We inspect flooded penstocks, water tunnels and large supply pipes for their owners, and we build our own field equipment. Draining a tunnel for an inspection costs the owner days of supply, so we need a tethered swimming vehicle that films flooded pipes from inside. One operator on the surface drives it and looks at joints, linings and debris ahead and to every side.

The vehicle goes in through ordinary 600 mm manholes. It is hoisted down the shaft and is carried on site by two people. It works in fresh water, must hover without sinking or listing, and will be knocked against concrete. It runs on our present surface supply and tether: 11 mm outside, with two cores, an earth and a fibre. Crews must be able to open the electronics on site without stripping the vehicle.

This is a premium tool. Getting it back matters more than its price, but the small volume can't carry expensive tooling. Our workshop machines, turns, cuts, bends, welds, prints and assembles electronics. Outside firms cast, mould, forge, coat and heat-treat for us, and subsea suppliers sell us connectors and seals.

| Item | Target or limit |
|---|---|
| Volume | 10 a year |
| Opening to pass | 600 mm round |
| Length | 1,500 mm at most |
| Mass in air | 55 kg at most |
| Depth | 300 m; housings sized for 45 bar; IP68 |
| Speed in still water | 1 m/s |
| Trim in fresh water | within 5 N of neutral, level within 2° |
| Extra instrument | 2 kg, weighed in water |
| Supply | 400 V DC, 2,100 W |
| View | 90° to each side, up and down, at 30°/s |
| Hoist pull | 1,500 N |
| Tether pull | 1,000 N |
| Carrying | 240 N on each side |
| Lift by hand from above, at mid-length | 470 N |
| Knock on the nose, or sideways on the stern | 250 N |
| Knock on the camera | 200 N |

# The design

**What floats it, and what must fit the manhole**

The 600 mm opening governs the section and the 1,500 mm limit governs the row of things behind each other. I put buoyancy on top and metal low, so that roll and pitch right themselves and need no thrusters. From below: a 45 mm foam belly, a 12 mm plate, an open bay of 265 mm, a 30 mm plate and a 100 mm float. A hand rail on top brings the height to 540 mm, and the side rails make it 502 mm wide. Because the section narrows at top and bottom, a circle of 560 mm holds it all.

The float must give about 14 kg of lift. I consider a sealed air tube. An aluminium tube of 152 mm with a 6 mm wall displaces 18.1 kg a metre and weighs 7.4 kg, so I'd need 1.3 m of it plus caps, and one leak would sink the vehicle. Closed-cell PVC foam of 250 kg/m³ crushes at 70 bar, well beyond 45, and can't flood. Nineteen litres of it lift 19 × 0.75 = 14 kg.

The plates and frames are polypropylene, which is lighter than water. At ten a year they are routed from plate. Polypropylene holds threads badly, so every screw that ends in it runs in a steel insert.

My mass budget is 45 kg. With leads, oil and trim plates counted, the sum comes to 49 kg on 49 litres, so I size the side rails and the eye for 49. Fifteen stainless plates, each 1.4 N in water, sit in two stacks under the tail, six and nine, and bare studs behind the head can take more. So weight, pitch and roll are set separately. An instrument of 2 kg replaces fourteen of them.

**Four thrusters that don't feel the depth**

At 1 m/s the hull drags about ½ × 1,000 × 0.15 m² × 1² = 75 N, with a drag coefficient of 1. Two stern thrusters, which I estimate at 100 N each, leave something for the tether. Set 152 mm apart, they also steer with 15 N m. One thruster pushes sideways, at the height of the centre of gravity so that it doesn't roll the hull, and one blows through a vertical duct.

A dry motor housing would need a shaft seal for 45 bar at 3,000 rpm, where a 10 mm shaft rubs at 1.6 m/s. That is no duty for a lip seal. I fill the housings with oil instead, and a spring-loaded diaphragm keeps it 0.3 bar above the water. The seal then sees only that. The 120 mm propeller of 80 mm pitch takes 1.2 N m, against 1.25 N m from a direct-driving 48 V motor. Housings and caps are turned from 6061, which leads the motor's heat to the water, and hard-anodised. The nozzles are printed in PETG, since a mould for 40 a year wouldn't pay.

Each thruster draws 393 W / 0.85 = 462 W. Four of them through a 96 % converter take 1,926 W, which leaves 174 W for lamps, head, electronics and the tether's loss.

**One dry bottle**

Converters, drives and boards share one tube, 152 mm outside and 265 mm long. The M5 cap screws set its wall: between the 130 mm seal bore and the outside they have 3 mm of metal on each side. At the end flats the wall is 7 mm, so 45 bar gives 4.5 × 72 / 7 = 46 MPa. Each cap has two O-rings. Both main converters sit on a milled heat sink whose rounded sole presses a soft pad against the tube, so that their heat goes straight to the water.

The 24 V supply has its own converter: if the 48 V trips, picture and control stay. Each kind of circuit has its own key, and the tether's plug is a size larger, so none fits another kind's socket. The four thruster plugs are alike and can be swapped, so they and their sockets still have to be marked.

**A head that turns camera and lamps together**

A fixed dome with the camera turning inside is the alternative. The 34 × 38 × 66 mm camera block needs at least 84 mm of clear bore to turn in, and fixed lamps would miss the wall it looks at. I hang a column in a notch of the upper plate instead, with the camera to starboard and two lamps to port on one cross shaft.

Water at 1 m/s on the camera's flank gives at most 6.5 N × 92 mm = 0.6 N m. The rest of each axis's 3 N m is for seal drag at depth, which I can't calculate well. Pan has a 590:1 gearmotor and a 14:24 gear pair, 1,011:1 in all, so 30°/s needs 5,060 rpm. Tilt has 53:1 and a worm of 34:1, and needs 9,010 rpm. The worm's lead angle is 4.8°, so it holds without a brake while friction stays above about 0.08.

A 200 N knock on the camera puts 18 N m on the pan axis, far more than a 22 mm gearbox stands. Tolerance rings in both output wheels therefore slip at 5 N m, and stops 3 to 4° beyond the working range save the leads. The pan runs in two taper roller bearings. They carry 1.7 kN of water thrust against a rating of 18.6 kN. On the tilt shaft the knock loads the nearer bearing with 200 × 106 / 28 = 760 N, close to the 0.9 kN or so that its size stands.

The column and the camera housing are turned from 316. The camera housing's thinnest wall is 3 mm: 4.5 × 38 / 3 = 57 MPa.

**Rails, hoist and tether**

All rails are stainless tube with a 2.4 mm wall, bent: the top rail, by which the vehicle is lifted by hand, is 22.2 mm outside, and the others are 15.9 mm. A 6.35 mm plate under the deck takes both the tether's grip and the hoist's shackle, so no connector carries pull. The tether lies 24 mm below the plate's middle. At 1,000 N that bends the plate with 24 N m, about 120 MPa at a bolt hole.

**Building and opening it**

Thrusters, bottle, head and deck are built as units. The bottle and bulkhead go onto the lower plate, the leads are plugged in, and the deck closes the frame; float and nose guard come last. Camera and lamps have free loops of lead for pan and tilt. To reach the electronics a crew takes off the stern guard, lets down both stern thrusters, pulls the rear cap's five plugs and draws the tray out aft. The drives' twelve phase wires part at a drawer connector.

**Check against the brief**

- Volume: met; no piece needs a mould.
- Opening: met, with 20 mm all round. The vehicle hangs about 10° off plumb from its eye, so it must be guided through, and a hand could be crushed in that gap. The kit therefore needs a hooked pole that steers the vehicle by its top rail, which isn't in the model yet. It is to be tried in a 600 mm ring.
- Length: met, 1,311 mm, and the camera swings within that.
- Mass: met, 45 kg by the budget and 49 kg trimmed for fresh water.
- Depth: 46 MPa in the bottle and 57 in the camera housing are low against yields of about 240 and 205, but proof at 45 bar, and so IP68, is to be tested.
- Speed: to be tested, above all with a long tether.
- Trim: calculated 1 N heavy and level within 1.5°, to be tested in a tank. With a top rail of 15.9 mm, a nose guard 50 mm shorter and a sixteenth plate behind the head, it would be 1 N light and level within 1°. The rails add 3.2 N to that, and the plate left out takes off 1.4 N. The longer guard puts the nose down with 0.57 N m, the top rail and the missing plate lift it with 0.22 + 0.43 N m, and the 0.08 N m left over tilt the vehicle by 0.3°.
- Instrument: met by the sum, and to be tested in the tank. It must hang where the tail's plates were, 14 × 1.4 = 19.6 N. The tail has fifteen, so only one is in hand.
- Supply: not shown. The thrusters' rated 1,926 W and up to 96 W at 24 V leave at most 78 W, as the 24 V converter has a loss of its own; at 5.25 A that is enough for 2.8 Ω of tether at best. The buyer has to give its resistance; a higher one must lower the thrusters' cap. At their current limits the thrusters would ask for 2,600 W, so the controller caps the four commands together at the rated 1,926 W. The plug suits the tether's two cores, earth and fibre, and the grip its 11 mm.
- View: travel of 90° each way is met, and speed under full seal drag is to be tested. The clear view is missed straight up and straight down: with the head facing forward the deck covers the one, and the lower plate's edge cuts into the other. Panned to port, the camera swings ahead of both plates and sees down freely. Upward, the head's own column, 62 mm beside the lens's axis and rising some 150 mm above the lens, cuts into a picture wider than about 45°, so the operator must zoom in that far to look straight up. The nose guard's front bar stays out of that picture: 60 mm ahead of the axis and 110 mm above the lens, it leaves 25° free on its side, where the column leaves 22°. Only 10 mm ahead, it would cross the middle. The miss stays open: the buyer has to say whether panning and zooming will do. If not, the head must move ahead of the plates and the camera further from its column.
- Hoist: met; 1,500 N shears the eye at 11 MPa and, pulling 10° out of the plate's line, bends the plate with about 70 MPa at the deck's edge, against a yield of 205.
- Tether pull: met, 120 MPa against the same 205, with a grip rated for 1,000 N. Hauling back a dead vehicle is to be tried in a pipe.
- Carrying: met; a rail taken as hinged at its bolts sees 240 × 0.77 / 4 = 46 N m, 154 MPa against a yield of 205.
- Lift from above: met. Taken as hinged at both ends, the top rail sees 470 × 0.283 × 0.385 / 0.668 = 77 N m. In the other rails' tube of 15.9 mm that would be 256 MPa, which is above yield; in its own of 22.2 × 2.4 mm it is 77,000 / 669 = 115 MPa.
- Nose knock: met, 98 MPa in the front bar and about 153 MPa where the flat ends are drilled.
- Stern knock: to be tested. Shared equally, it gives 160 MPa in each leg; an uneven share comes near yield, so it must be worked out before release, and the legs given the top rail's tube if it passes 205.
- Camera knock: met in the shaft, at most 125 MPa, with little in hand at the bearing. While panning, the camera stays 7 mm behind the guard's front; with the front bar 50 mm further aft, it would stand 43 mm ahead.
- Opening the electronics on site: missed, unless the buyer accepts it as it is; deck and float stay on, but the stern guard and both stern thrusters must come off first. Can the buyer's crews live with these 14 screws? If not, a new stern has to be worked out, whose guard and thrusters leave the 152 mm cap and its tray a way out aft.
- Cost: not costed.

Two more points aren't settled. The bottle sits aft, near the tether, and the duct ends up 165 mm ahead of the centre of gravity. Vertical thrust therefore pitches the nose, by about 5° for each 10 N, and in a pipe the controller holds that to 10°, or about 20 N. If a trial shows that this is too little, the duct must move aft. The stern guard also stands partly in the stern jets; if the speed test falls short, it must move out of them.

Next I have to:

1. Make the pole and try it in a 600 mm ring.
2. Test the trim in a tank, with and without the instrument.
3. Get the buyer's answers about the stern, the view and the tether.
4. Work out the stern guard's legs for an uneven share of the knock.

All four hold up the release, and if the answer on the stern or the view is no, a new stern or head does too, which the model that follows doesn't have.

design.py (build123d, millimetres) builds the pieces and their assembly, and ends with product, the parts list, where each made piece names the folder of its shop programs. Its other words: bodies: what moves as one, the first standing still; joins: how the copies of a body hold; joints: a tree, each at 0 in the pose drawn; flexible: thin and springy; couples: gears, screws, belts and cables; cables: drawn only; order: each copy with the way it comes from, and how far; show: about six seconds of the product at work; yearly: how many are made in a year; spec: the ratings, loads, sizes and flows of such a product; drives: what moves each axis; tools: tool points with their payload; balances: it walks, flies, swims or balances. Part 1 of 5:

FILE: design.py
"""A tethered swimming vehicle that films flooded pipes from inside.

x points to port, y aft from the nose of the upper plate, z up from the underside of the belly.
"""

import functools
import math
from typing import NamedTuple

from build123d import *


UP, DOWN, AFT, FORE, PORT, STARBOARD = (0, 0, 1), (0, 0, -1), (0, 1, 0), (0, -1, 0), (1, 0, 0), (-1, 0, 0)
SIDES = (-1, 1)
PITCH = {2: 0.4, 2.5: 0.45, 3: 0.5, 4: 0.7, 5: 0.8, 6: 1, 8: 1.25}
CLEARANCE = {2: 2.4, 2.5: 2.9, 3: 3.4, 4: 4.5, 5: 5.5, 6: 6.6, 8: 9}
THREAD_INSERT = {6: (10, 1.5, 12), 8: (12, 1.5, 15)}  # by the screw: outer thread, its pitch, length. No screw runs in bare polypropylene
PORT_THREAD = (11.11, 1.27)  # 7/16-20 UNF, the thread of underwater bulkhead connectors
TETHER_THREAD = (15.88, 1.411)  # 5/8-18 UNF, their next shell size
GLAND_THREAD = (12, 1.5)  # M12 x 1.5 cable gland
SENSOR_THREAD = (13.16, 1.337)  # G1/4
WASHER_T, LARGE_WASHER, STUD_L = 1.6, (8.4, 24, 2), 11  # the last: a connector's thread
SLIP, PLASTIC_SLIP = 0.05, 0.15  # a spigot's clearance, off its diameter
TIGHT, PIN_GRIP = 0.01, 0.02  # the mean interference of a bearing's seat; a pin's hole is reamed this much under
RELIEF = 0.4  # a bore is this much wider, a side, where an O-ring passes screw holes

# Hull: belly, lower plate, bay, upper plate, float
BEAM, LENGTH, NOSE_R, STERN_R = 330, 935, 130, 30
BELLY_H, BELLY_EDGE_R, KEEL_T, KEEL_EDGE_R, BAY_H, DECK_T, FLOAT_H = 45, 12, 12, 4, 265, 30, 100
KEEL_TOP = BELLY_H + KEEL_T
DECK_Z = KEEL_TOP + BAY_H
DECK_TOP = DECK_Z + DECK_T
CROWN_Z = DECK_TOP + FLOAT_H
BAY_X, SIDE_T, WALL_T = 88, 15, 20
SIDE_X = BAY_X + SIDE_T
POST_Y, BULKHEAD_Y = 232, 264  # front edge of the side frames; rear face of the front bulkhead
CRADLE_YS = (565, 810)  # rear faces
WALL_YS = [y - WALL_T / 2 for y in (BULKHEAD_Y, *CRADLE_YS)]
NOTCH_W, NOTCH_Y, DECK_SLOT_Y, CORNER_R = 114, 130, 190, 12
LEAD_POCKET = (132, 90, 196, 30)  # width, from y, to y, height: room for the head's plugs under the float
DUCT_D, DUCT_LIP_R, JET_D = 150, 6, 160  # the jet's way out through the belly
ARCH = [(330, 9.5), (125, 34), (390, 11)]  # radius and angle of its arcs, from the crown outward
FLOAT_ROWS = [(0, 0, 0, NOSE_R), (12, 0, 0, NOSE_R), (105, 112, 20, 160)]  # height, nose and stern set back, nose radius
KEEL_NOSE_Y, KEEL_NOSE_X, KEEL_NOSE_R, KEEL_TAIL_Y, KEEL_TAIL_X, KEEL_TAIL_R = 26, 112, 65, LENGTH, 73, 12
KEEL_PLAN = [(KEEL_NOSE_X, KEEL_NOSE_Y, KEEL_NOSE_R), (KEEL_NOSE_X, 335, 40), (SIDE_X, 355, 40), (SIDE_X, 545, 40), (KEEL_TAIL_X, 640, 40), (KEEL_TAIL_X, KEEL_TAIL_Y, KEEL_TAIL_R)]
TRIM_SIZE, TRIM_SCREW_Y, TRIM_STUD_L = (70, 100, 3.04), 30, 50  # a plate weighs 1.4 N in water
TRIM_X, TRIM_Y, NOSE_TRIM_Y = KEEL_TAIL_X - TRIM_SIZE[0] / 2, KEEL_TAIL_Y - TRIM_SIZE[1] / 2, 205  # two stacks under the tail and one behind the head: weight, pitch and roll are set apart
TRIM_COUNTS = (6, 9, 0)  # starboard, port, nose: 49 kg on 49 litres, 1 N heavy in fresh water and level within 1.5 degrees. Each stack takes ten
BELLY_END = KEEL_TAIL_Y - TRIM_SIZE[1] - 3
BELLY_PLAN = [*KEEL_PLAN[:2], (94, 395, 40), (KEEL_TAIL_X, 520, 40), (KEEL_TAIL_X, BELLY_END, 30)]  # waist behind the fins
SIDE_OUTLINE = [(POST_Y, KEEL_TOP), (545, KEEL_TOP), (CRADLE_YS[1], 82), (CRADLE_YS[1], DECK_Z), (POST_Y, DECK_Z)]
SIDE_WINDOWS = [[(BULKHEAD_Y, 88), (540, 88), (540, 304), (BULKHEAD_Y, 304)], [(570, 98), (665, 136), (782, 136), (782, 304), (570, 304)]]
DECK_WINDOWS = {"fore": [(78, 76), (132, 76), (132, 232), (78, 232)], "middle": [(-102, 312), (-142, 312), (-142, 535), (-60, 535), (-60, 440), (-102, 440)],
                "aft": [(-142, 575), (142, 575), (142, 780), (-142, 780)]}  # filled with foam: the first on both sides, the second on the camera's side only
BLOCK_GAP = 0.5  # round those foam blocks
WINDOW_R = 20
BULKHEAD_WINDOW, LEAD_NOTCH, JUNCTION_SLOT = (0, 160, 104, 146), (49, 22, 48), 9  # x, z, width, height; x, width, depth: the moulded leads are laid in sideways
CRADLE_WINDOW, CRADLE_KNEE_Z, CRADLE_PLAY = (0, 284, 112, 44), 75, 0.3
DECK_SCREW_X, DECK_SEAT, KEEL_SCREW_X, SIDE_SCREW_ZS, DOWEL_X, DOWEL = 73, (19, 8), 35, (95, 280), 20, (6, 20)
BELLY_SCREWS, BELLY_SEAT = [(s * x, y) for x, y in ((96, 100), (36, 517)) for s in SIDES], (20, 4)
FLOAT_SCREWS = [(s * 118, y) for y in (252, 805) for s in SIDES]
INSERT_D, INSERT_L, BOND = 20, 30, 0.1
FIN_T, FIN_H, FIN_Z, FIN_SWEEP, FIN_BEND_R = 8, 240, 197, 30, 12
FIN_ROOT_X, FIN_TONGUE, FIN_NECK, FIN_SPAN = 64, (24, 130), 13, 102
FIN_SCREW_X, FIN_SCREW_Z = 75, 45

# Rails: 5/8 x 0.095 inch stainless tube, and 7/8 inch for the top rail, with ends pressed flat where little bends them. They are fenders and hand grips; a hoist takes the eye in the tether's anchor
TUBE_D, TUBE_WALL, RAIL_BEND_R, HANDLE_BEND_R = 15.875, 2.4, 40, 45
DRAIN_D, DRAIN_AT = 3, 55  # holes that let the rails flood, from the first and the last bend
FLAT_T, FLAT_TAPER = 2 * TUBE_WALL, 1.2  # the second: in diameters of the tube
ONE_BOLT, TWO_BOLTS, FLAT_END = (13,), (13, 93), 13  # bolts from the tube's end; flat beyond the last
GUARD_X, GUARD_Z, GUARD_YS = 236, DECK_Z + DECK_T / 2, (306, 168, 76, -120)  # end, foot of the stay, its knee, front bar: this stays out of the picture when the camera, panned to port, looks up
RAIL_X, RAIL_Y, RAIL_HALF, RAIL_LEG = 243, 523, 293, 102
RAIL_END_D, RAIL_END_FLATS, RAIL_END_L = 22, 16, 36  # the side rails' solid ends under the upper plate
HANDLE_D, HANDLE_Z, HANDLE_BOLT_YS, HANDLE_KNEE_YS, FOOT_H = 22.225, 528.8, (232, 900), (295, 358), 20  # 115 MPa when the vehicle is lifted by it
STERN_YS, STERN_ZS = (674, 1175), (120, 285)
SADDLE_Y, SADDLE_SIZE, SADDLE_SCREW_X, SADDLE_GAP = 784, (40, 24, 15.875), 13.5, 0.3  # width, height, thickness; the gap under its feet lets it squeeze
TETHER_D, TETHER_Z = 11, 295
ANCHOR_W, ANCHOR_T, ANCHOR_YS, ANCHOR_END, GRIP_LUG_T = 40, 6.35, (860, HANDLE_BOLT_YS[1], 955), 18, 6
EYE_Y, EYE_D = 1005, 14  # for an 8 mm bow shackle: the vehicle goes down a manhole nose first

# Thrusters, along their own z from the mouth of the housing
POD_D, POD_BODY_D, POD_SHOULDER, POD_TAIL_D, POD_L = 56, 59, 86, 30, 102
STATOR_D, STATOR_BORE, STATOR_Z, STACK_L = 48, 26, 22, 40
POD_BEARING, POD_BEARING_ZS = (10, 22, 6), (10, 70)  # 6900
CLIP_T, CLIP_GROOVE_W, POD_CLIP, SHAFT_CLIP = 1, 1.1, (18.6, 23), (9.6, 13.4)  # bore and outside of the circlips DIN 472 22 and DIN 471 10, which lock the rear bearing; the front one floats
POD_SEAL_L, POD_CAP_T, POD_SPIGOT_L, POD_RING_Z, POD_GLAND_X = 16, 12, 16, 11, -16.5
POD_WELL_Z, POD_TROUGH, WINDING_PLUG = 8, (13.5, 21), (16, 5, 7.5)  # floor and radii of the cap's room for the motor's plug and its slack
COMPENSATOR, COMPENSATOR_AT, COMPENSATOR_THREAD = (20, 26), (16, 60), (10, 1)  # the housing is full of oil, 0.3 bar above the water: no depth loads the shaft's seal
FILL_VALVE_AT, FILL_THREAD, BLEED_Z, BLEED_SCREW = (16, 310), (8, 1), 80, ("ISO10642", 4, 10)  # 22 ml are drawn in under vacuum, tail up, and bled; 3 ml more charge the compensator. Cold and depth take 0.5 of these
ROTOR_SEAT_D, DRIVE_PIN, DRIVE_PIN_Z, SHAFT_END, SHAFT_NUT_M = 12, (3, 20), 107, 142, 8
PROP_D, PROP_HUB_D, PROP_Z, PROP_L, PROP_PITCH, BLADES = 120, 30, 104, 26, 80, 3  # this pitch takes 1.2 N m at 3000 rpm at bollard pull
BLADE_ROWS = [(10, 20, 4), (27, 36, 4), (44, 46, 3), (58, 30, 2)]  # radius, chord, thickness
NOZZLE_D, NOZZLE_END, TIP_GAP, NOZZLE_ARM, NOZZLE_FLANGE_T, NOZZLE_PCD = 140, 144, 1.5, (5, 14), 5, 43
CLAMP_D, CLAMP_T, CLAMP_Z, CLAMP_REACH, CLAMP_FOOT_W, CLAMP_SCREW_Y = 78, WALL_T, 9, 85, 56, 18
CLAMP_EARS, CLAMP_SLIT, CLAMP_PINCH_Y = (30, 54), 6, 46
SWAY_BRACKET_H, SWAY_SCREW_X = 43, 52  # the second: from the thruster's axis
HEAVE_FLANGE, HEAVE_SCREW_R = (190, 6), 86  # the heave thruster hangs in the duct by its nozzle, so that nothing stands in its jet
HEAVE_Y, HEAVE_Z, SURGE_X, SURGE_Y = 349, DECK_TOP - POD_SHOULDER, 76, 891
SWAY_X, SWAY_Y, SWAY_Z = -57, 460, DECK_Z - CLAMP_REACH  # at the height of the centre of gravity and of the side's area, so that it doesn't roll the vehicle
CLAMP_MID = CLAMP_Z + CLAMP_T / 2
HANGER_T, HANGER_W, HANGER_YS, HANGER_SCREW_X, HANGER_SCREW_YS = 4.76, 92, (-40, 24), 36, (-30, 15)  # from the middle of a stern clamp
SURGE_Z = DECK_Z - HANGER_T - CLAMP_REACH

# Electronics bottle but for its flank
BOTTLE_D, BOTTLE_BORE, BOTTLE_FLATS, BOTTLE_Z = 152, 128, 144, 170
BOTTLE_Y = CRADLE_YS[0] - WALL_T
BOTTLE_L = CRADLE_YS[1] - BOTTLE_Y
SEAL_BORE, LID_T, LID_SPIGOT_L, LID_PCD, LID_RING_ZS, LID_CORD = 130, 12, 21, 141, (-6, -14.5), 3.53
FLANK_PORTS, FLANK_FLAT_YS = [(738, 14), (678, -14)], (660, 756)  # y, height above the axis; the ends of their flat
LID_PORT_R, LID_PORT_ANGLES, TETHER_ANGLE = 50, (18, 306, 234, 162), 90  # camera, sensors, motors, lamps: 25 mm for the fingers between their sleeves. The 400 V comes in at the top
SENSOR_AT, VENT_AT, EARTH_AT, JACK_ANGLES, LOCK_WASHER = (0, -50), (0, 14), (18, 24), (60, 240), (5.3, 9, 0.6)
TRAY_T, TRAY_W, TRAY_L, TRAY_NECK, TRAY_WAIST, TRAY_DROP = 9.53, 116, 214, (72, 26), (102, 124), 7  # neck and waist: width, as far as y
TRAY_FOOT_ZS, TRAY_FOOT_STEM, TRAY_FOOT_SCREW_XS = (13, -12, -28), 44, (-26, 0, 26)
TRAY_SCREW_AT, TRAY_SLOT = (16, -20), (0, 143, 96, 10)
SINK_T, SINK_END, SINK_HEEL, SINK_TOE, SINK_SCREW_YS, PAD_T, PAD_GAP = 19.05, 213, (24, -28), (136, -32), (32, 64, 96, 126), 2, 1.5  # the heat sink stands under the tray, on a pad on the tube's floor
GUIDE_PIN, GUIDE_ZS, GUIDE_SEATS = (8, 40), (-8, -43), (16, 10)  # a pin in each cap holds the sink's end down on the pad: height on the tray, and depth in the cap, rear and front
BOARD_W, BOARD_T, BOARD_INSET, BOARD_LIFT = 100, 1.6, 5, 10
POWER_BOARD, CONTROL_BOARD = (65, 66), (157, 108)  # middle along the tray, length
MAIN_CONVERTER, MOTOR_DRIVE, AUX_CONVERTER, FIBRE_CONVERTER = (36, 111, 10), (28, 50, 14), (37, 58, 13), (50, 62, 14)
MAIN_AT, AUX_AT, FIBRE_AT = (80, -22), (-28, 181), (22, 181)  # the first: y and z, on both sides of the heat sink
DRIVE_ATS = [(s * 36, y) for y in (54, 110) for s in SIDES]
DRIVE_PLUG, DRIVE_NOSE, DRIVE_PLUG_SCREW_YS = (48, 30, 15), (40, 6, 10), (-25, -16)  # on the sink's toe: it meets its socket on the front cap as the tray goes home, and parts as that is drawn aft
DRIVE_FLANGE, DRIVE_SOCKET_SCREW_X, FRONT_LID_FLOOR = (66, 4), 28.5, -8
DRIVE_GAP = 1  # between the faces of the mated plug and socket: warm or at depth, the caps bear on the tube and never on the connector
DESICCANT, DESICCANT_AT, TOE_PROBE_Y = (60, 16, 14), (180, -41), 205  # on the toe's flanks, so that they come out with the tray
SLEEVE_D, SLEEVE_THREAD, TETHER_SHELL, CONTACT_Z, SOCKET_TOP, PLUG_END, LONG_NECK = 32, (24, 1.5), 2, 16, 26, 58, 34  # the tether's connector is this much larger, a side
KEY_CODES = {"thruster": 60, "camera": 110, "sensor": 160, "motor": 210, "lamp": 260, "tether": 310}  # degrees from the first key to the second: no plug fits another circuit's socket
JUNCTION_X, JUNCTION_Y, JUNCTION_Z, JUNCTION_HALF = 70, 222, 114, 2
LEAD_D, LEAK_PROBE = 7, (14, 4)
CORE_D, FEED_D = 2.2, 3.3  # PTFE wire of 1.5 and 4 mm2, good for 200 C
POWER_INLETS = [(s * 10.5, 42) for s in SIDES]  # this and the next: places of the boards' plugs, across and along the tray
FUSED_OUTLETS, SENSE_OUTLET, SENSE_INLET = [(s * 28, y) for y in (40, 90) for s in SIDES], (0, 90), (-27, 109)
SIGNAL_XS, LEAK_X, SUPPLY_X, LINK_X, DEPTH_X = [s * x for x in (42, 32) for s in SIDES], -22, -12, 3, 21  # under the control board, in the tray's slot
HEAD_OUTLETS = [(38, 170), (14, 156), (-14, 156), (-38, 170)]  # camera, angle sensors, head motors, lamps


class Gearmotor(NamedTuple):
    d: float
    length: float
    pilot: float
    shaft: float
    shaft_l: float
    screw: float
    screw_x: float


# Head, about the point where the pan and tilt axes cross
HEAD_Y, HEAD_Z = 32, 186
COLUMN_D, COLUMN_BORE, COLUMN_FOOT, COLUMN_FLOOR, COLUMN_TOP, COLUMN_FLATS = 60, 54, -28, 26, 157, 40
LEAD_IN = 0.8
CAP_Z, CAP_TOP, CAP_PORT_Z, CAP_PORT_ANGLE, CAP_PORT_R, CAP_SCREW_AT = 161, 191, 175, 22, 28, (21, 12)
BRACKET_T, BRACKET_R, BRACKET_YS, BRACKET_CUT, BRACKET_SCREW_YS = 4.76, 6, (22, 82), (64, 34, 5), (36, 68)
PAN_BEARING, PAN_CONE_W, PAN_CUP_W, PAN_SEAL = (17, 40, 13.25), 12, 11, (22, 32, 6)  # 30203, two back to back. C0 18.6 kN against the water's 1.7 kN, and 3.2 kN when the vehicle is set down on its head
PAN_CLIP, PAN_CLIP_Z, PAN_CLIP_GROOVE_W = (35, 42.5, 1.75), 130.5, 1.85  # DIN 472 40, between the cups: bore, outside, thickness
PAN_BEARING_ZS = (PAN_CLIP_Z - PAN_BEARING[2], PAN_CLIP_Z + PAN_CLIP[2] + PAN_BEARING[2])  # the cones' back faces
TILT_BEARING, TILT_SEAL = (12, 21, 5), (12, 22, 7)  # 6801
PAN_HOUSING_Z, PAN_RING_Z, PAN_SCREW_Z, PAN_TOP, SPINDLE_END, WIRE_BORE = 119, 141, 151.5, 160, 95, 7
PAN_MAGNET, PAN_PROBE_AT = (10, 14, 4), (-11, 4)  # on the spindle's end, and read from the side: it stays true when the clutch slips
PAN_NUT = (28, 5)  # KM3
PAN_NUT_Z = PAN_BEARING_ZS[0] - PAN_NUT[1]
PAN_RANGE, TILT_RANGE = 90, 90
STOP_R, STOP_PIN, STOP_SEAT, STOP_SLOT, STOP_OVERRUN = 21.5, (5, 12), 8.5, (5.6, 3), 3  # the pin's circle; the slot's width and depth; degrees past the range
TILT_STOP_R, TILT_STOP_PIN, TILT_STOP_SEAT, TILT_STOP_T = 19, (6, 20), 12.5, 7.94  # a pin in the camera's band meets a sector on the bearing cap
CLUTCH_T, PAN_CLUTCH_L, TILT_CLUTCH_L, CLUTCH_GRIP, RUNNING = 0.75, 10, 12, 0.04, 0.02  # tolerance rings under both wheels slip at 5 N m
MODULE, GEAR_TEETH, PINION_TEETH, WHEEL_TEETH, SHIFT, BACKLASH = 0.8, 24, 14, 34, 0.2, 0.06
CENTRES = MODULE * (GEAR_TEETH + PINION_TEETH) / 2
GEAR_Z, GEAR_HUB_L, GEAR_FACE, GEAR_BORE, GEAR_HUB_D = 99.5, 4, 8, 10, 14.5
PINION_BUSH, BUSH_GRIP = (8, 10, 12), 0.03  # bore, outside, length: it takes the teeth's 550 N, and the gearmotor only gives torque
PAN_GEARHEAD, TILT_GEARHEAD, SHAFT_FLAT = Gearmotor(22, 62, 10, 4, 16, 2.5, 8.5), Gearmotor(16, 58, 7, 3, 12, 2, 6.5), 0.5
CARRIER_Z, CARRIER_T, CARRIER_LEG_X, CARRIER_EYE, CARRIER_SLOT = 89, 14, 19, 15.5, (12, 18)  # the slot for the tilt motor: its end's centre, its width
CARRIER_SCREW_AT, CARRIER_DOWEL_AT, CARRIER_DOWEL = (22.8, -4), (22.8, 4), (3, 12)
PLATE_T, PLATE_D, POST_AT, POST_L = 3.04, 52.6, (17, 14), 45
TILT_PLATE_Z = CARRIER_Z - POST_L - PLATE_T
HEAD_PLUG, HEAD_PLUG_X = (6, 14, 8), 18
WORM_D, WORM_LEAD = 12 * MODULE, math.pi * MODULE
WORM_Y, WORM_ANGLE = (WORM_D + MODULE * WHEEL_TEETH) / 2, math.degrees(math.atan(MODULE / WORM_D))
WORM_HALF, WORM_FOOT, WORM_SHOULDER, WORM_JOURNAL, END_PLAY = 9, -13, 14, (5, 6), 0.1
COUPLING_SLOT, TANG_PLAY = 2, 0.1  # the play comes off the worm's tang; at the camera it is under 0.1 degrees
WORM_BUSH, WORM_TANG, COUPLING = (8, 10, 11, 1), (COUPLING_SLOT - TANG_PLAY, 3.3, 30), (10, 27, 38.5)  # outside, length, flange, its thickness; width, height, top; diameter, from, to
PLUG_THREAD, PLUG_SEAL_D, PLUG_SEAL_L, PLUG_HEAD = (14, 1.5), 16, 6, (20, 4, 17)
PLUG_SHIM = (16.1, 22, 0.5)  # chosen at assembly: it sets the worm's end play
WHEEL_D, WHEEL_FACE, WHEEL_HUB_D, WHEEL_BORE, WHEEL_HOB_R = 29.5, 7, 18, 13, 7
MAGNET, MAGNET_X, PROBE_D, PROBE_ZS, FLOOR_HOLE_D = (17, 23, 4), 7.5, 6, (13, 47), 22  # the tilt is read without contact, by a probe that comes in with the motors
PROBE_L = PROBE_ZS[1] - PROBE_ZS[0]
PAN_PROBE_Z = SPINDLE_END + PAN_MAGNET[2] - PROBE_L
CROSS_BORE, TILT_BEARING_X, TILT_CAP, TILT_CAP_END, TILT_RING_X, TILT_SCREW_AT = 30, 11.5, (44, 5), 34, 16, 13
TILT_SHAFT_HALF, TILT_ABUTMENT_D, CROSS_PIN, CROSS_PIN_X = 51, 14.5, (4, 24), 46
CAMERA_X, CAMERA_D, CAMERA_TAIL_D, CAMERA_BORE = -92, 76, 64, 56
CAMERA_MOUTH, CAMERA_STEP, CAMERA_TAIL, CAMERA_SEAT, CAMERA_THREAD, RING_T, RING_PITCH = 72, -22, -84, 51, 68, 8, 1.5
CAMERA_UNDERCUT = (70, -16, 36)  # diameter, from, to: it leaves a 3 mm wall, 57 MPa at 45 bar
CAMERA_WINDOW, LAMP_WINDOW = (61, 10, 46, 56), (46, 8, 34, 41)  # diameter, thickness, aperture, outside of the seat ring
SEAT_T, SEAT_PROUD, WINDOW_CORD, GASKET_T, GASKET_SET = 3, 1.5, 2, 1.5, 1.2  # the glass lies on a hard ring, 17 MPa at 45 bar, with an O-ring round that; a gasket cushions the screwed ring
CAMERA_SPIGOT_L, CAMERA_RING_Z, CAMERA_SCREW_Z = 16, -73, -80
BAND_T, BAND_ZS, BAND_BOSS, BAND_LUGS, BAND_SLIT = 3, (-19, -6, 25), (56, 32), (26, 52), 4
SLED_T, SLED_W, SLED_R, SLED_END, SLED_TOP, SLED_SCREW_AT = 1.9, 30, 2, 24, -6.5, (9, -11)
ZOOM, ZOOM_Z, ZOOM_SCREW_ZS = (34, 38, 66), 5, (-15, 15)
LAMP_D, LAMP_TAIL, LAMP_MOUTH, LAMP_SEAT, LAMP_FLOOR, LAMP_THREAD, LAMP_FLAT, LAMP_Z = 62, -45, 42, 25, 2, 50, (29, 16), 33
LAMP_PLATE_X, LAMP_PLATE_T, LAMP_PLATE_YS, LAMP_PLATE_H, LAMP_SCREW_YS, LED_SCREW_X, LED_T = 40, 14, (-14, 36), 108, (8, 26), 12, 4
LAMP_X = LAMP_PLATE_X + LAMP_PLATE_T + LAMP_FLAT[0]


# ---------------------------------------------------------------- features


class Bore(NamedTuple):
    """A hole from "at" along "along". A tapped one has the size d over its thread and the tap drill's size below."""

    at: tuple
    along: tuple
    d: float
    depth: float
    thread: float = 0
    pitch: float = 0
    sink: float = 0
    seat: tuple = (0, 0)
    through: bool = True
    reamed: bool = False

    @property
    def core(self):
        return round(self.d - self.pitch + 0.001, 2 if self.d < 3 else 1) if self.thread else self.d


def clear(at, along, m, depth, sunk=False, seat=(0, 0)):
    """A clearance hole for a metric screw; countersunk to ISO 10642, or counterbored."""
    return Bore(at, along, CLEARANCE[m], depth, sink=2.24 * m * sunk, seat=seat)


def tapped(at, along, size, length, through=0, seat=(0, 0)):
    """A tapped hole: blind and drilled three pitches deeper, or drilled through that depth."""
    d, pitch = size if isinstance(size, tuple) else (size, PITCH[size])
    return Bore(at, along, d, through or round(length + 3 * pitch, 1), length, pitch, seat=seat, through=bool(through))


def for_insert(at, along, m, through=0):
    """The tapped hole of a threaded insert for that screw."""
    d, pitch, length = THREAD_INSERT[m]
    return tapped(at, along, (d, pitch), through or length + 2 * pitch, through)


def pin_hole(at, along, d, depth, grip=PIN_GRIP, through=False):
    return Bore(at, along, d - grip, depth, through=through, reamed=True)


def polar(r, angle, z=0):
    return r * math.cos(math.radians(angle)), r * math.sin(math.radians(angle)), z


def outline(corners, plane=Plane.XY):
    """A polygon; a corner with a third number is rounded to that radius."""
    with BuildSketch(plane) as sketch:
        with BuildLine():
            Polyline(*[c[:2] for c in corners], close=True)
        make_face()
        for x, y, r in (c for c in corners if len(c) > 2):
            fillet(sketch.vertices().sort_by_distance((x, y, 0))[0], r)
    return sketch.sketch


def section(corners):
    """The half section (radius, z) of a round piece."""
    return outline(corners, Plane.XZ)


def mirrored(half):
    return [*half, *((-c[0], *c[1:]) for c in reversed(half))]


def drill(bores):
    """Cuts the holes out of the piece that is being built."""
    tools = []
    for b in bores:
        wall = [(b.core / 2, b.depth), (0, b.depth + (0 if b.through else 0.3 * b.core))]
        if 0 < b.thread < b.depth:
            wall = [(b.d / 2, b.thread), (b.core / 2, b.thread), *wall]
        elif b.thread:
            wall[0] = (b.d / 2, b.depth)
        if b.seat[0]:
            mouth = [(b.seat[0] / 2, 0), (b.seat[0] / 2, b.seat[1]), (b.d / 2, b.seat[1])]
        else:
            mouth = [(b.sink / 2, 0), (b.d / 2, (b.sink - b.d) / 2)] if b.sink else [(b.d / 2, 0)]
        face = Face(Wire.make_polygon([(r, 0, z) for r, z in [(0, 0), *mouth, *wall]]))
        tools.append(Solid.revolve(face, 360, Axis.Z).moved(Location(Plane(b.at, z_dir=b.along))))
    add(tools, mode=Mode.SUBTRACT)


def gland_floor(bore, cord):
    """The floor diameter of an O-ring's groove in a spigot: a fifth of squeeze."""
    return round(bore - 1.6 * cord, 1)


def groove(bore, z, cord, way=1, slip=SLIP):
    """The corners of that groove, in the order in which the section runs (way 1: toward +z)."""
    r, floor, half = (bore - slip) / 2, gland_floor(bore, cord) / 2, way * round(0.67 * cord, 2)
    return [(r, z - half), (floor, z - half), (floor, z + half), (r, z + half)]


def step(r, flange, end):
    """The corners of a spigot's wider part, which lies in the bore's relief."""
    return [(r + RELIEF, flange), (r + RELIEF, end), (r, end)]


def involute(count, shift=0.0, helix=0.0):
    """A gear of 20 degrees: its base, root and tip radius, and half a tooth's angle at any radius."""
    lean = math.cos(math.radians(helix))
    pressure = math.atan(math.tan(math.radians(20)) / lean)
    pitch_r = MODULE * count / 2 / lean
    base, tip, root = pitch_r * math.cos(pressure), pitch_r + MODULE * (1 + shift), pitch_r - MODULE * (1.25 - shift)
    roll = lambda a: math.tan(a) - a
    thick = (MODULE * (math.pi / 2 + 2 * shift * math.tan(math.radians(20))) - BACKLASH) / lean
    return base, root, tip, lambda r: math.degrees(thick / 2 / pitch_r + roll(pressure) - roll(math.acos(min(base / r, 1))))


def teeth(count, shift=0.0):
    """The outline of a spur gear, with a tooth on +x."""
    base, root, tip, half = involute(count, shift)
    radii = [max(base, root) + (tip - max(base, root)) * (k / 4) ** 1.5 for k in range(5)]
    with BuildSketch() as sketch:
        with BuildLine():
            for mid in (k * 360 / count for k in range(count)):
                for s in SIDES:
                    Spline(*[polar(r, mid + s * half(r)) for r in radii])
                    if root < base:
                        Line(polar(root, mid + s * half(root)), polar(base, mid + s * half(root)))
                ThreePointArc(polar(tip, mid - half(tip)), polar(tip, mid), polar(tip, mid + half(tip)))
                ThreePointArc(polar(root, mid + half(root)), polar(root, mid + 180 / count), polar(root, mid + 360 / count - half(root)))
        make_face()
    return sketch.sketch


def angle_section(t, r, long, drop):
    """Sheet along +x on y = 0 with a flange at x = 0 that is folded toward -y."""
    return [(long, 0), (long, t), (0, t, r + t), (0, -drop), (t, -drop), (t, 0, r)]


LOW = (Align.CENTER, Align.CENTER, Align.MIN)
HIGH = (Align.CENTER, Align.CENTER, Align.MAX)


# ---------------------------------------------------------------- hull


def hull_plan(z=0, nose=0, stern=0, radius=NOSE_R):
    return outline(mirrored([(BEAM / 2, nose, radius), (BEAM / 2, LENGTH - stern, STERN_R)]), Plane.XY.offset(z))


def slot_plan(width, start, end, z=0):
    return outline(mirrored([(width / 2, start, CORNER_R), (width / 2, end, CORNER_R)]), Plane.XY.offset(z))


def half_arch():
    with BuildLine() as line:
        end, way = (0, FLOAT_H), (1, 0)
        for radius, angle in ARCH:
            arc = JernArc(end, way, radius, -angle)
            end, way = arc @ 1, arc % 1
    return line.wire()


@functools.cache
def float_body():
    """The arch, cut back by the conical nose."""
    arch = half_arch()
    foot = arch.vertices().sort_by(Axis.X)[-1]
    with BuildPart() as body:
        loft([hull_plan(*row) for row in FLOAT_ROWS], ruled=True)
        with BuildSketch(Plane.XZ):
            with BuildLine():
                add(arch)
                Polyline((foot.X, foot.Y), (foot.X, -5), (0, -5))
                mirror(about=Plane.YZ)
            make_face()
        extrude(amount=LENGTH + 10, both=True, mode=Mode.INTERSECT)
    return body.part


FLANGE_ROOM = (HEAVE_FLANGE[0] + 2, HEAVE_FLANGE[1] + 6)  # over the heave nozzle's flange and its screws


def make_float():
    """Closed-cell PVC buoyancy foam of 250 kg/m3, which crushes at 70 bar, under a tough yellow coat. The trim is worked out for this grade, in all foam pieces."""
    with BuildPart() as part:
        add(float_body())
        extrude(slot_plan(NOTCH_W + 2, -50, NOTCH_Y), FLOAT_H + 1, dir=UP, mode=Mode.SUBTRACT)
        extrude(slot_plan(*LEAD_POCKET[:3]), LEAD_POCKET[3], dir=UP, mode=Mode.SUBTRACT)
        with Locations((0, HEAVE_Y)):
            Hole(DUCT_D / 2, FLOAT_H + 1)
            Cylinder(FLANGE_ROOM[0] / 2, FLANGE_ROOM[1], align=LOW, mode=Mode.SUBTRACT)
        fillet([e for e in part.edges() if all((e @ t).Z > FLOAT_H / 2 and abs(math.hypot((e @ t).X, (e @ t).Y - HEAVE_Y) - DUCT_D / 2) < 0.01 for t in (0, 0.5, 1))], DUCT_LIP_R)
        with Locations(*[(0, y, FLOAT_H + 1) for y in HANDLE_BOLT_YS]):
            Hole(INSERT_D / 2)
        with Locations(*FLOAT_SCREWS):
            Cylinder(INSERT_D / 2, INSERT_L, align=LOW, mode=Mode.SUBTRACT)
    return part.part


def make_belly():
    """Foam like the float; it ends ahead of the trim plates."""
    with BuildPart() as part:
        extrude(outline(mirrored(BELLY_PLAN)), BELLY_H, dir=UP)
        fillet(part.edges().group_by(Axis.Z)[0], BELLY_EDGE_R)
        with Locations((0, HEAVE_Y, BELLY_H)):
            Hole(JET_D / 2)
        with Locations(*[(x, y, BELLY_H) for x, y in BELLY_SCREWS]):
            Hole(INSERT_D / 2, INSERT_L)
    return part.part


def deck_window(name, side=1):
    return outline([(side * x, y, CORNER_R) for x, y in DECK_WINDOWS[name]])


def foam_block(name):
    """Foam like the float, and bonded under it: it fills a window of the upper plate"""
    with BuildPart() as part:
        with BuildSketch():
            add(deck_window(name))
            offset(amount=-BLOCK_GAP)
        extrude(amount=DECK_T)
    return part.part


def make_fore_block():
    return foam_block("fore")


def make_middle_block():
    return foam_block("middle")


def make_aft_block():
    return foam_block("aft")


INSERT_R = (INSERT_D - BOND) / 2
INSERT_SECTION = [(0, 0), (INSERT_R - 0.5, 0), (INSERT_R, -0.5), (INSERT_R, 1 - INSERT_L), (INSERT_R - 1, -INSERT_L), (0, -INSERT_L)]
INSERT_HOLES = [tapped((0, 0, 0), DOWN, 6, 20)]
SPACER_SECTION = [(4.5, 0), (INSERT_R - 1, 0), (INSERT_R, 1), (INSERT_R, FLOAT_H - 0.5), (INSERT_R - 0.5, FLOAT_H), (4.5, FLOAT_H)]


def turned(corners, bores=()):
    """A round piece: its half section revolved, then drilled."""
    with BuildPart() as part:
        revolve(section(corners), Axis.Z)
        if bores:
            drill(bores)
    return part.part


def make_foam_insert():
    return turned(INSERT_SECTION, INSERT_HOLES)


def make_float_sleeve():
    """Keeps the top rail's bolts from crushing the foam"""
    return turned(SPACER_SECTION)


RAIL_BOLT_AT = (RAIL_X - RAIL_LEG + ONE_BOLT[0] / math.sqrt(2), RAIL_HALF + RAIL_LEG - ONE_BOLT[0] / math.sqrt(2))
DECK_SCREWS = [clear((s * DECK_SCREW_X, y, DECK_T), DOWN, 6, DECK_T, seat=DECK_SEAT) for y in WALL_YS for s in SIDES]
HANGER_SCREWS = [(s * HANGER_SCREW_X, y) for s in SIDES for y in HANGER_SCREW_YS]
DECK_SWAY_SCREWS = [clear((SWAY_X + CLAMP_MID + CLAMP_T, SWAY_Y + s * CLAMP_SCREW_Y, DECK_T), DOWN, 6, DECK_T, seat=DECK_SEAT) for s in SIDES]
DECK_HANGER_SCREWS = [for_insert((s * SURGE_X + x, SURGE_Y + CLAMP_MID + y, 0), UP, 6) for s in SIDES for x, y in HANGER_SCREWS]
DECK_HEAVE_SCREWS = [for_insert((x, HEAVE_Y + y, DECK_T), DOWN, 6) for x, y, _ in (polar(HEAVE_SCREW_R, a) for a in range(45, 360, 90))]
DECK_FLOAT_SCREWS = [clear((x, y, 0), UP, 6, DECK_T) for x, y in FLOAT_SCREWS]
DECK_GUARD_SCREWS = [for_insert((s * BEAM / 2, GUARD_YS[0] - a, DECK_T / 2), (-s, 0, 0), 8) for s in SIDES for a in TWO_BOLTS]
DECK_RAIL_BOLTS = [clear((s * RAIL_BOLT_AT[0], RAIL_Y + t * RAIL_BOLT_AT[1], DECK_T), DOWN, 8, DECK_T, seat=(17, 10)) for s in SIDES for t in SIDES]
DECK_BRACKET_SCREWS = [for_insert((s * NOTCH_W / 2, y, DECK_T / 2), (s, 0, 0), 6) for s in SIDES for y in BRACKET_SCREW_YS]
DECK_ANCHOR_SCREW = for_insert((0, ANCHOR_YS[0], 0), UP, 8)
DOWEL_ATS, DOWEL_PLAY = [(s * DOWEL_X, y) for y in WALL_YS for s in SIDES], 0.1
DECK_HOLES = [*DECK_SCREWS, *DECK_SWAY_SCREWS, *DECK_HANGER_SCREWS, *DECK_HEAVE_SCREWS, *DECK_FLOAT_SCREWS, *DECK_GUARD_SCREWS, *DECK_RAIL_BOLTS, *DECK_BRACKET_SCREWS, DECK_ANCHOR_SCREW,
              *[clear((0, y, DECK_T), DOWN, 8, DECK_T) for y in HANDLE_BOLT_YS], *[Bore((x, y, 0), UP, DOWEL[0] + DOWEL_PLAY, DOWEL[1] / 2 + 1, through=False) for x, y in DOWEL_ATS]]


def make_upper_plate():
    with BuildPart() as part:
        extrude(hull_plan(), DECK_T, dir=UP)
        extrude(slot_plan(NOTCH_W, -50, DECK_SLOT_Y), DECK_T, dir=UP, mode=Mode.SUBTRACT)
        for window in (*map(deck_window, DECK_WINDOWS), deck_window("fore", -1)):
            extrude(window, DECK_T, dir=UP, mode=Mode.SUBTRACT)
        with Locations((0, HEAVE_Y, DECK_T)):
            Hole(DUCT_D / 2)
        drill(DECK_HOLES)
    return part.part


KEEL_SCREWS = [clear((s * KEEL_SCREW_X, y, 0), UP, 6, KEEL_T, sunk=True) for y in WALL_YS for s in SIDES]
KEEL_BELLY_SCREWS = [clear((x, y, KEEL_T), DOWN, 6, KEEL_T, seat=BELLY_SEAT) for x, y in BELLY_SCREWS]
KEEL_TRIM_STUDS = [*[for_insert((s * TRIM_X, TRIM_Y + t * TRIM_SCREW_Y, 0), UP, 6, KEEL_T) for s in SIDES for t in SIDES],
                   *[for_insert((s * TRIM_SCREW_Y, NOSE_TRIM_Y, KEEL_T), DOWN, 6, KEEL_T) for s in SIDES]]
KEEL_HOLES = [*KEEL_SCREWS, *KEEL_BELLY_SCREWS, *KEEL_TRIM_STUDS, *[Bore((x, y, KEEL_T), DOWN, DOWEL[0] + DOWEL_PLAY, KEEL_T) for x, y in DOWEL_ATS]]


def make_lower_plate():
    with BuildPart() as part:
        extrude(outline(mirrored(KEEL_PLAN)), KEEL_T, dir=UP)
        fillet(part.edges().group_by(Axis.Z)[-1], KEEL_EDGE_R)
        with Locations((0, HEAVE_Y, KEEL_T)):
            Hole(JET_D / 2)
        drill(KEEL_HOLES)
    return part.part


def make_trim_plate():
    with BuildPart() as part:
        with BuildSketch():
            RectangleRounded(*TRIM_SIZE[:2], KEEL_TAIL_R)
            with Locations(*[(0, s * TRIM_SCREW_Y) for s in SIDES]):
                Circle(CLEARANCE[6] / 2, mode=Mode.SUBTRACT)
        extrude(amount=TRIM_SIZE[2])
    return part.part


SIDE_SCREWS = [(y, z) for y in WALL_YS for z in SIDE_SCREW_ZS]
STERN_BOLT = (STERN_YS[0] + ONE_BOLT[0], STERN_ZS[0])
SIDE_SADDLE_SCREWS = [for_insert((SADDLE_Y, STERN_ZS[0] + s * SADDLE_SCREW_X, SIDE_T), DOWN, 6, SIDE_T) for s in SIDES]
SIDE_HOLES = [*[clear((y, z, SIDE_T), DOWN, 6, SIDE_T) for y, z in SIDE_SCREWS], clear((*STERN_BOLT, SIDE_T), DOWN, 8, SIDE_T), *SIDE_SADDLE_SCREWS]


def make_side_frame():
    """Three posts between an upper and a lower band. Its x runs aft, its y up."""
    with BuildPart() as part:
        extrude(outline(SIDE_OUTLINE), SIDE_T, dir=UP)
        for window in SIDE_WINDOWS:
            extrude(outline([(*corner, WINDOW_R) for corner in window]), SIDE_T, dir=UP, mode=Mode.SUBTRACT)
        drill(SIDE_HOLES)
    return part.part


WALL_INSERTS = [*[for_insert((s * DECK_SCREW_X, DECK_Z, WALL_T / 2), (0, -1, 0), 6) for s in SIDES],
                *[for_insert((s * KEEL_SCREW_X, KEEL_TOP, WALL_T / 2), (0, 1, 0), 6) for s in SIDES],
                *[for_insert((s * BAY_X, z, WALL_T / 2), (-s, 0, 0), 6) for s in SIDES for z in SIDE_SCREW_ZS]]
WALL_DOWELS = [pin_hole((s * DOWEL_X, z, WALL_T / 2), (0, way, 0), DOWEL[0], DOWEL[1] / 2 + 1, grip=0.07) for z, way in ((DECK_Z, -1), (KEEL_TOP, 1)) for s in SIDES]
WALL_HOLES = [*WALL_INSERTS, *WALL_DOWELS]
BULKHEAD_FIN_SCREWS = [for_insert((s * FIN_SCREW_X, FIN_Z + t * FIN_SCREW_Z, 0), UP, 6, WALL_T) for s in SIDES for t in SIDES]
BULKHEAD_HOLES = [*WALL_HOLES, *BULKHEAD_FIN_SCREWS]


def make_front_bulkhead():
    """Carries the fins and the head's junctions. Its y runs up, its z forward."""
    notch_x, notch_w, notch_depth = LEAD_NOTCH
    with BuildPart() as part:
        with BuildSketch():
            with Locations((0, KEEL_TOP + BAY_H / 2)):
                Rectangle(2 * BAY_X, BAY_H)
            with Locations(BULKHEAD_WINDOW[:2]):
                RectangleRounded(*BULKHEAD_WINDOW[2:], WINDOW_R, mode=Mode.SUBTRACT)
            with Locations(*[(s * notch_x, DECK_Z) for s in SIDES]):
                SlotOverall(2 * notch_depth, notch_w, rotation=90, mode=Mode.SUBTRACT)
            with Locations((0, JUNCTION_Z)):
                Rectangle(2 * JUNCTION_X, JUNCTION_SLOT, mode=Mode.SUBTRACT)
            with Locations(*[(s * JUNCTION_X, JUNCTION_Z) for s in SIDES]):
                Circle(GLAND_THREAD[0] / 2 + 0.25, mode=Mode.SUBTRACT)
        extrude(amount=WALL_T)
        drill(BULKHEAD_HOLES)
    return part.part


def make_bottle_cradle():
    """Slides over the bottle's flats, which keep that from turning, as far as their shoulders."""
    with BuildPart() as part:
        extrude(outline(mirrored([(KEEL_TAIL_X, KEEL_TOP), (BAY_X, CRADLE_KNEE_Z), (BAY_X, DECK_Z)])), WALL_T, dir=UP)
        with BuildSketch() as openings:
            with Locations((0, BOTTLE_Z)):
                Circle(BOTTLE_D / 2 + CRADLE_PLAY)
                Rectangle(BOTTLE_FLATS + 2 * CRADLE_PLAY, BOTTLE_D + 2, mode=Mode.INTERSECT)
            fillet([v for v in openings.vertices() if abs(abs(v.X) - BOTTLE_FLATS / 2 - CRADLE_PLAY) < 0.01], 6)
            with Locations(CRADLE_WINDOW[:2]):
                RectangleRounded(*CRADLE_WINDOW[2:], CORNER_R)
        extrude(amount=WALL_T, mode=Mode.SUBTRACT)
        drill(WALL_HOLES)
    return part.part


FIN_HALF = [(0, FIN_TONGUE[1] / 2), (FIN_NECK, FIN_TONGUE[1] / 2, 3), (FIN_NECK, FIN_H / 2, 3), (FIN_SPAN, FIN_H / 2, 3)]
FIN_BLADE = [*FIN_HALF, *[(c[0], -c[1], *c[2:]) for c in reversed(FIN_HALF)]]
FIN_HOLES = [(FIN_SCREW_X - FIN_ROOT_X, s * FIN_SCREW_Z) for s in SIDES]


def make_fin():
    """Shields the plugs on the bottle's flank. Its x runs outward, its z aft."""
    axis = Axis((FIN_TONGUE[0], 0, FIN_T + FIN_BEND_R), (0, -1, 0))
    with BuildPart() as part:
        with BuildSketch():
            Rectangle(*FIN_TONGUE, align=(Align.MIN, Align.CENTER))
            with Locations(*FIN_HOLES):
                Circle(CLEARANCE[6] / 2, mode=Mode.SUBTRACT)
        extrude(amount=FIN_T)
        revolve(part.faces().sort_by(Axis.X)[-1], axis, FIN_SWEEP)
        swept = Plane(Pos(axis.position) * Rot(0, -FIN_SWEEP, 0) * Pos(0, 0, -axis.position.Z))
        extrude(outline(FIN_BLADE, swept), FIN_T, dir=swept.z_dir)
    return part.part


def make_tether_anchor():
    """Backs the lug of the tether's grip, and ends in the lifting eye."""
    with BuildPart() as part:
        with BuildSketch():
            with Locations((0, (ANCHOR_YS[0] + EYE_Y) / 2)):
                RectangleRounded(ANCHOR_W, EYE_Y - ANCHOR_YS[0] + 2 * ANCHOR_END, CORNER_R)
            with Locations(*[(0, y) for y in ANCHOR_YS]):
                Circle(CLEARANCE[8] / 2, mode=Mode.SUBTRACT)
            with Locations((0, EYE_Y)):
                Circle(EYE_D / 2, mode=Mode.SUBTRACT)
        extrude(amount=ANCHOR_T)
    return part.part


# ---------------------------------------------------------------- rails


class Rail(NamedTuple):
    """The corners of a tube's centre line; for each end the side that it is pressed flat toward, or None."""

    corners: list
    radius: float
    pressed: tuple = (None, None)
    bolts: tuple = ONE_BOLT
    d: float = TUBE_D


GUARD_HALF = [(BEAM / 2 + TUBE_D / 2, GUARD_YS[0], 0), (BEAM / 2 + TUBE_D / 2, GUARD_YS[1], 0), (GUARD_X, GUARD_YS[2], 0), (GUARD_X, GUARD_YS[3], 0)]
NOSE_GUARD = Rail(mirrored(GUARD_HALF), RAIL_BEND_R, (STARBOARD, PORT), TWO_BOLTS)
TUBE_LEG = RAIL_LEG - RAIL_END_L / math.sqrt(2)
SIDE_RAIL = Rail([(RAIL_X - TUBE_LEG, -RAIL_HALF - TUBE_LEG, 0), (RAIL_X, -RAIL_HALF, 0), (RAIL_X, RAIL_HALF, 0), (RAIL_X - TUBE_LEG, RAIL_HALF + TUBE_LEG, 0)], RAIL_BEND_R)
TOP_RAIL = Rail([(0, HANDLE_BOLT_YS[0] - ONE_BOLT[0], HANDLE_D / 2), (0, HANDLE_KNEE_YS[0], HANDLE_D / 2), (0, HANDLE_KNEE_YS[1], HANDLE_Z - CROWN_Z),
                 (0, HANDLE_BOLT_YS[1], HANDLE_Z - CROWN_Z), (0, HANDLE_BOLT_YS[1], FOOT_H)], HANDLE_BEND_R, (DOWN, None), d=HANDLE_D)
STERN_HALF = [(SIDE_X + TUBE_D / 2, y, z) for y, z in ((STERN_YS[0], STERN_ZS[0]), (STERN_YS[1], STERN_ZS[0]), (STERN_YS[1], STERN_ZS[1]))]
STERN_GUARD = Rail(mirrored(STERN_HALF), RAIL_BEND_R, (STARBOARD, PORT))


def drains(rail):
    """The middle and the level direction of the two cross holes."""
    for corner, toward in (rail.corners[1:3], rail.corners[-2:-4:-1]):
        way = (Vector(toward) - Vector(corner)).normalized()
        yield Vector(corner) + way * DRAIN_AT, way.cross(Vector(UP)).normalized() if abs(way.Z) < 0.99 else Vector(PORT)


def bent_tube(rail):
    corners, flat = [Vector(c) for c in rail.corners], rail.bolts[-1] + FLAT_END
    ends = []
    for k, near, side in zip((0, -1), (1, -2), rail.pressed):
        if side:
            ends.append(Plane(corners[k], x_dir=side, z_dir=corners[near] - corners[k]))
            corners[k] += ends[-1].z_dir * (flat + FLAT_TAPER * rail.d)
    with BuildPart() as part:
        with BuildLine() as line:
            FilletPolyline(*corners, radius=rail.radius)
        with BuildSketch(Plane(corners[0], z_dir=corners[1] - corners[0])):
            Circle(rail.d / 2)
            Circle(rail.d / 2 - TUBE_WALL, mode=Mode.SUBTRACT)
        sweep(path=line.wire())
        for end in ends:
            add(flat_end(flat, rail.bolts, rail.d).moved(end.location))
        drill([Bore(at - across * TUBE_D, across, DRAIN_D, 2 * TUBE_D) for at, across in drains(rail)])
    return part.part


@functools.cache
def flat_end(flat, bolts, d):
    """A tube's end along z, pressed shut against its +x side."""
    middle, flat_w = (d - FLAT_T) / 2, math.pi * (d - TUBE_WALL) / 2 + TUBE_WALL

    def oval(share, wall):
        thick, wide = FLAT_T + (d - FLAT_T) * share - 2 * wall, flat_w + (d - flat_w) * share - 2 * wall
        with BuildSketch(Plane.XY.offset(flat + FLAT_TAPER * d * share)) as sketch:
            with Locations((middle * (1 - share), 0)):
                SlotOverall(wide, thick, rotation=90) if share < 1 else Circle(wide / 2)
        return sketch.sketch

    with BuildPart() as part:
        extrude(oval(0, 0), -flat)
        loft([oval(0, 0), oval(1, 0)])
        loft([oval(0.1, TUBE_WALL), oval(1, TUBE_WALL)], mode=Mode.SUBTRACT)
        drill([clear((d / 2, 0, a), (-1, 0, 0), 8, FLAT_T) for a in bolts])
    return part.part


def make_nose_guard():
    return bent_tube(NOSE_GUARD)


def make_side_rail():
    return bent_tube(SIDE_RAIL)


def make_top_rail():
    return bent_tube(TOP_RAIL)


def make_stern_guard():
    """Runs under the stern nozzles and across behind them."""
    return bent_tube(STERN_GUARD)

RAIL_SPIGOT_R, FOOT_SPIGOT_R = [d / 2 - TUBE_WALL - 0.1 for d in (TUBE_D, HANDLE_D)]
FOOT_SECTION = [(0, 0), (14, 0), (14, 2.5), (13.5, 3), (HANDLE_D / 2, 3), (HANDLE_D / 2, FOOT_H), (FOOT_SPIGOT_R, FOOT_H), (FOOT_SPIGOT_R, FOOT_H + 7), (FOOT_SPIGOT_R - 1, FOOT_H + 8), (0, FOOT_H + 8)]
FOOT_HOLES = [tapped((0, 0, 0), UP, 8, 18, FOOT_H + 8)]


def make_rail_foot():
    """TIG-welded into the top rail's rear end."""
    return turned(FOOT_SECTION, FOOT_HOLES)


RAIL_END_SECTION = [(0, 0), (RAIL_END_D / 2 - 1, 0), (RAIL_END_D / 2, 1), (RAIL_END_D / 2, RAIL_END_L - 9), (TUBE_D / 2, RAIL_END_L - 3), (TUBE_D / 2, RAIL_END_L),
                    (RAIL_SPIGOT_R, RAIL_END_L), (RAIL_SPIGOT_R, RAIL_END_L + 7), (RAIL_SPIGOT_R - 1, RAIL_END_L + 8), (0, RAIL_END_L + 8)]
RAIL_END_HOLES = [clear((RAIL_END_FLATS / 2, 0, ONE_BOLT[0]), (-1, 0, 0), 8, RAIL_END_FLATS)]


def make_rail_end():
    """TIG-welded into a side rail; at its hole it is stronger than the tube. Two people who carry the vehicle put 50 MPa on it"""
    with BuildPart() as part:
        revolve(section(RAIL_END_SECTION), Axis.Z)
        with Locations(*[(s * (RAIL_END_FLATS + RAIL_END_D) / 2, 0, 0) for s in SIDES]):
            Box(RAIL_END_D, RAIL_END_D, RAIL_END_L, align=LOW, mode=Mode.SUBTRACT)
        drill(RAIL_END_HOLES)
    return part.part


SADDLE_SCREWS = [clear((s * SADDLE_SCREW_X, SADDLE_SIZE[1], SADDLE_SIZE[2] / 2), (0, -1, 0), 6, SADDLE_SIZE[1] - SADDLE_GAP) for s in SIDES]


def make_guard_saddle():
    """Clamps the stern guard's round tube to the side frame where a knock bends it most; the flat end only pins it. Its y runs outward"""
    width, height, thickness = SADDLE_SIZE
    with BuildPart() as part:
        with BuildSketch():
            add(outline(mirrored([(width / 2, SADDLE_GAP), (width / 2, height, 1)])))
            SlotOverall(2 * TUBE_D, TUBE_D + 0.1, rotation=90, mode=Mode.SUBTRACT)
        extrude(amount=thickness)
        drill(SADDLE_SCREWS)
    return part.part


# ---------------------------------------------------------------- thruster

POD_R, POD_SEAT_R, STATOR_R = POD_D / 2, (POD_BEARING[1] + TIGHT) / 2, STATOR_D / 2
POD_SEAT_END, POD_SEAT_Z, POD_CLIP_Z, POD_RELIEF_L = POD_BEARING_ZS[1] + POD_BEARING[2], POD_BEARING_ZS[1] - 3, POD_BEARING_ZS[1] - CLIP_GROOVE_W, 7
POD_SECTION = [(STATOR_R + RELIEF + 0.5, 0), (POD_R - 0.5, 0), (POD_R, 0.5), (POD_R, CLAMP_Z + CLAMP_T), (POD_BODY_D / 2, CLAMP_Z + CLAMP_T),
               (POD_BODY_D / 2, POD_SHOULDER - 0.5), (POD_BODY_D / 2 - 0.5, POD_SHOULDER), (POD_TAIL_D / 2, POD_SHOULDER),
               (POD_TAIL_D / 2, POD_L - 1), (POD_TAIL_D / 2 - 1, POD_L), (POD_SEAT_R + 0.4, POD_L), (POD_SEAT_R, POD_L - 1), (POD_SEAT_R, POD_L - POD_SEAL_L), (9, POD_L - POD_SEAL_L),
               (9, POD_SEAT_END), (POD_SEAT_R, POD_SEAT_END), (POD_SEAT_R, POD_BEARING_ZS[1]), (POD_CLIP[1] / 2, POD_BEARING_ZS[1]), (POD_CLIP[1] / 2, POD_CLIP_Z), (POD_SEAT_R, POD_CLIP_Z),
               (POD_SEAT_R, POD_SEAT_Z + 0.4), (POD_SEAT_R + 0.4, POD_SEAT_Z), (STATOR_R - 1.5, POD_SEAT_Z),
               (STATOR_R - 1.5, STATOR_Z + STACK_L), (STATOR_R, STATOR_Z + STACK_L), (STATOR_R, POD_RELIEF_L + 1.5), (STATOR_R + RELIEF, POD_RELIEF_L), (STATOR_R + RELIEF, 1.5)]
POD_CAP_SCREWS = [clear(polar(POD_R, a, 4.5), polar(-1, a), 4, POD_R - STATOR_R + 0.3) for a in (0, 120, 240)]
POD_NOZZLE_SCREWS = [tapped(polar(NOZZLE_PCD / 2, a, POD_SHOULDER), DOWN, 4, 9) for a in (45, 135, 225, 315)]
POD_BLEED_PORT = tapped((POD_BODY_D / 2, 0, BLEED_Z), (-1, 0, 0), BLEED_SCREW[1], BLEED_SCREW[2] + 2, POD_BODY_D / 2 - 8)._replace(sink=2.24 * BLEED_SCREW[1])  # into the room between the rear bearing and the seal
POD_HOLES = [*POD_CAP_SCREWS, *POD_NOZZLE_SCREWS, POD_BLEED_PORT]


def make_thruster_housing():
    return turned(POD_SECTION, POD_HOLES)


POD_SPIGOT_R, POD_FLOAT_Z = (STATOR_D - SLIP) / 2, POD_BEARING_ZS[0] - 0.5
POD_CAP_SECTION = [(0, -POD_CAP_T), (POD_R, -POD_CAP_T, 2.5), (POD_R, 0), *step(POD_SPIGOT_R, 0, POD_RELIEF_L - 0.1), *groove(STATOR_D, POD_RING_Z, 2), (POD_SPIGOT_R, POD_SPIGOT_L - 1), (POD_SPIGOT_R - 0.5, POD_SPIGOT_L),
                   (POD_SEAT_R + 0.4, POD_SPIGOT_L), (POD_SEAT_R, POD_SPIGOT_L - 0.4), (POD_SEAT_R, POD_FLOAT_Z), (9, POD_FLOAT_Z), (9, POD_WELL_Z), (0, POD_WELL_Z)]
POD_OIL_PORT = tapped(polar(*COMPENSATOR_AT, -POD_CAP_T), UP, COMPENSATOR_THREAD, 10)
POD_FILL_PORT = tapped(polar(*FILL_VALVE_AT, -POD_CAP_T), UP, FILL_THREAD, 10)
POD_CAP_HOLES = [*[tapped(polar(POD_SPIGOT_R + RELIEF, a, 4.5), polar(-1, a), 4, 7.9) for a in (0, 120, 240)],
                 tapped((POD_GLAND_X, 0, -POD_CAP_T), UP, GLAND_THREAD, 10.5), Bore((POD_GLAND_X, 0, -POD_CAP_T), UP, 7.5, POD_CAP_T + POD_SPIGOT_L),
                 POD_OIL_PORT, POD_FILL_PORT, *[Bore(port.at, UP, 4, POD_CAP_T + POD_WELL_Z) for port in (POD_OIL_PORT, POD_FILL_PORT)]]


def make_thruster_cap():
    with BuildPart() as part:
        revolve(section(POD_CAP_SECTION), Axis.Z)
        with BuildSketch(Plane.XY.offset(POD_WELL_Z)):
            Circle(POD_TROUGH[1])
            Circle(POD_TROUGH[0], mode=Mode.SUBTRACT)
        extrude(amount=POD_SPIGOT_L - POD_WELL_Z, mode=Mode.SUBTRACT)
        drill(POD_CAP_HOLES)
    return part.part


SHAFT_R, SHAFT_SHOULDER = POD_BEARING[0] / 2, POD_BEARING_ZS[0] + POD_BEARING[2]
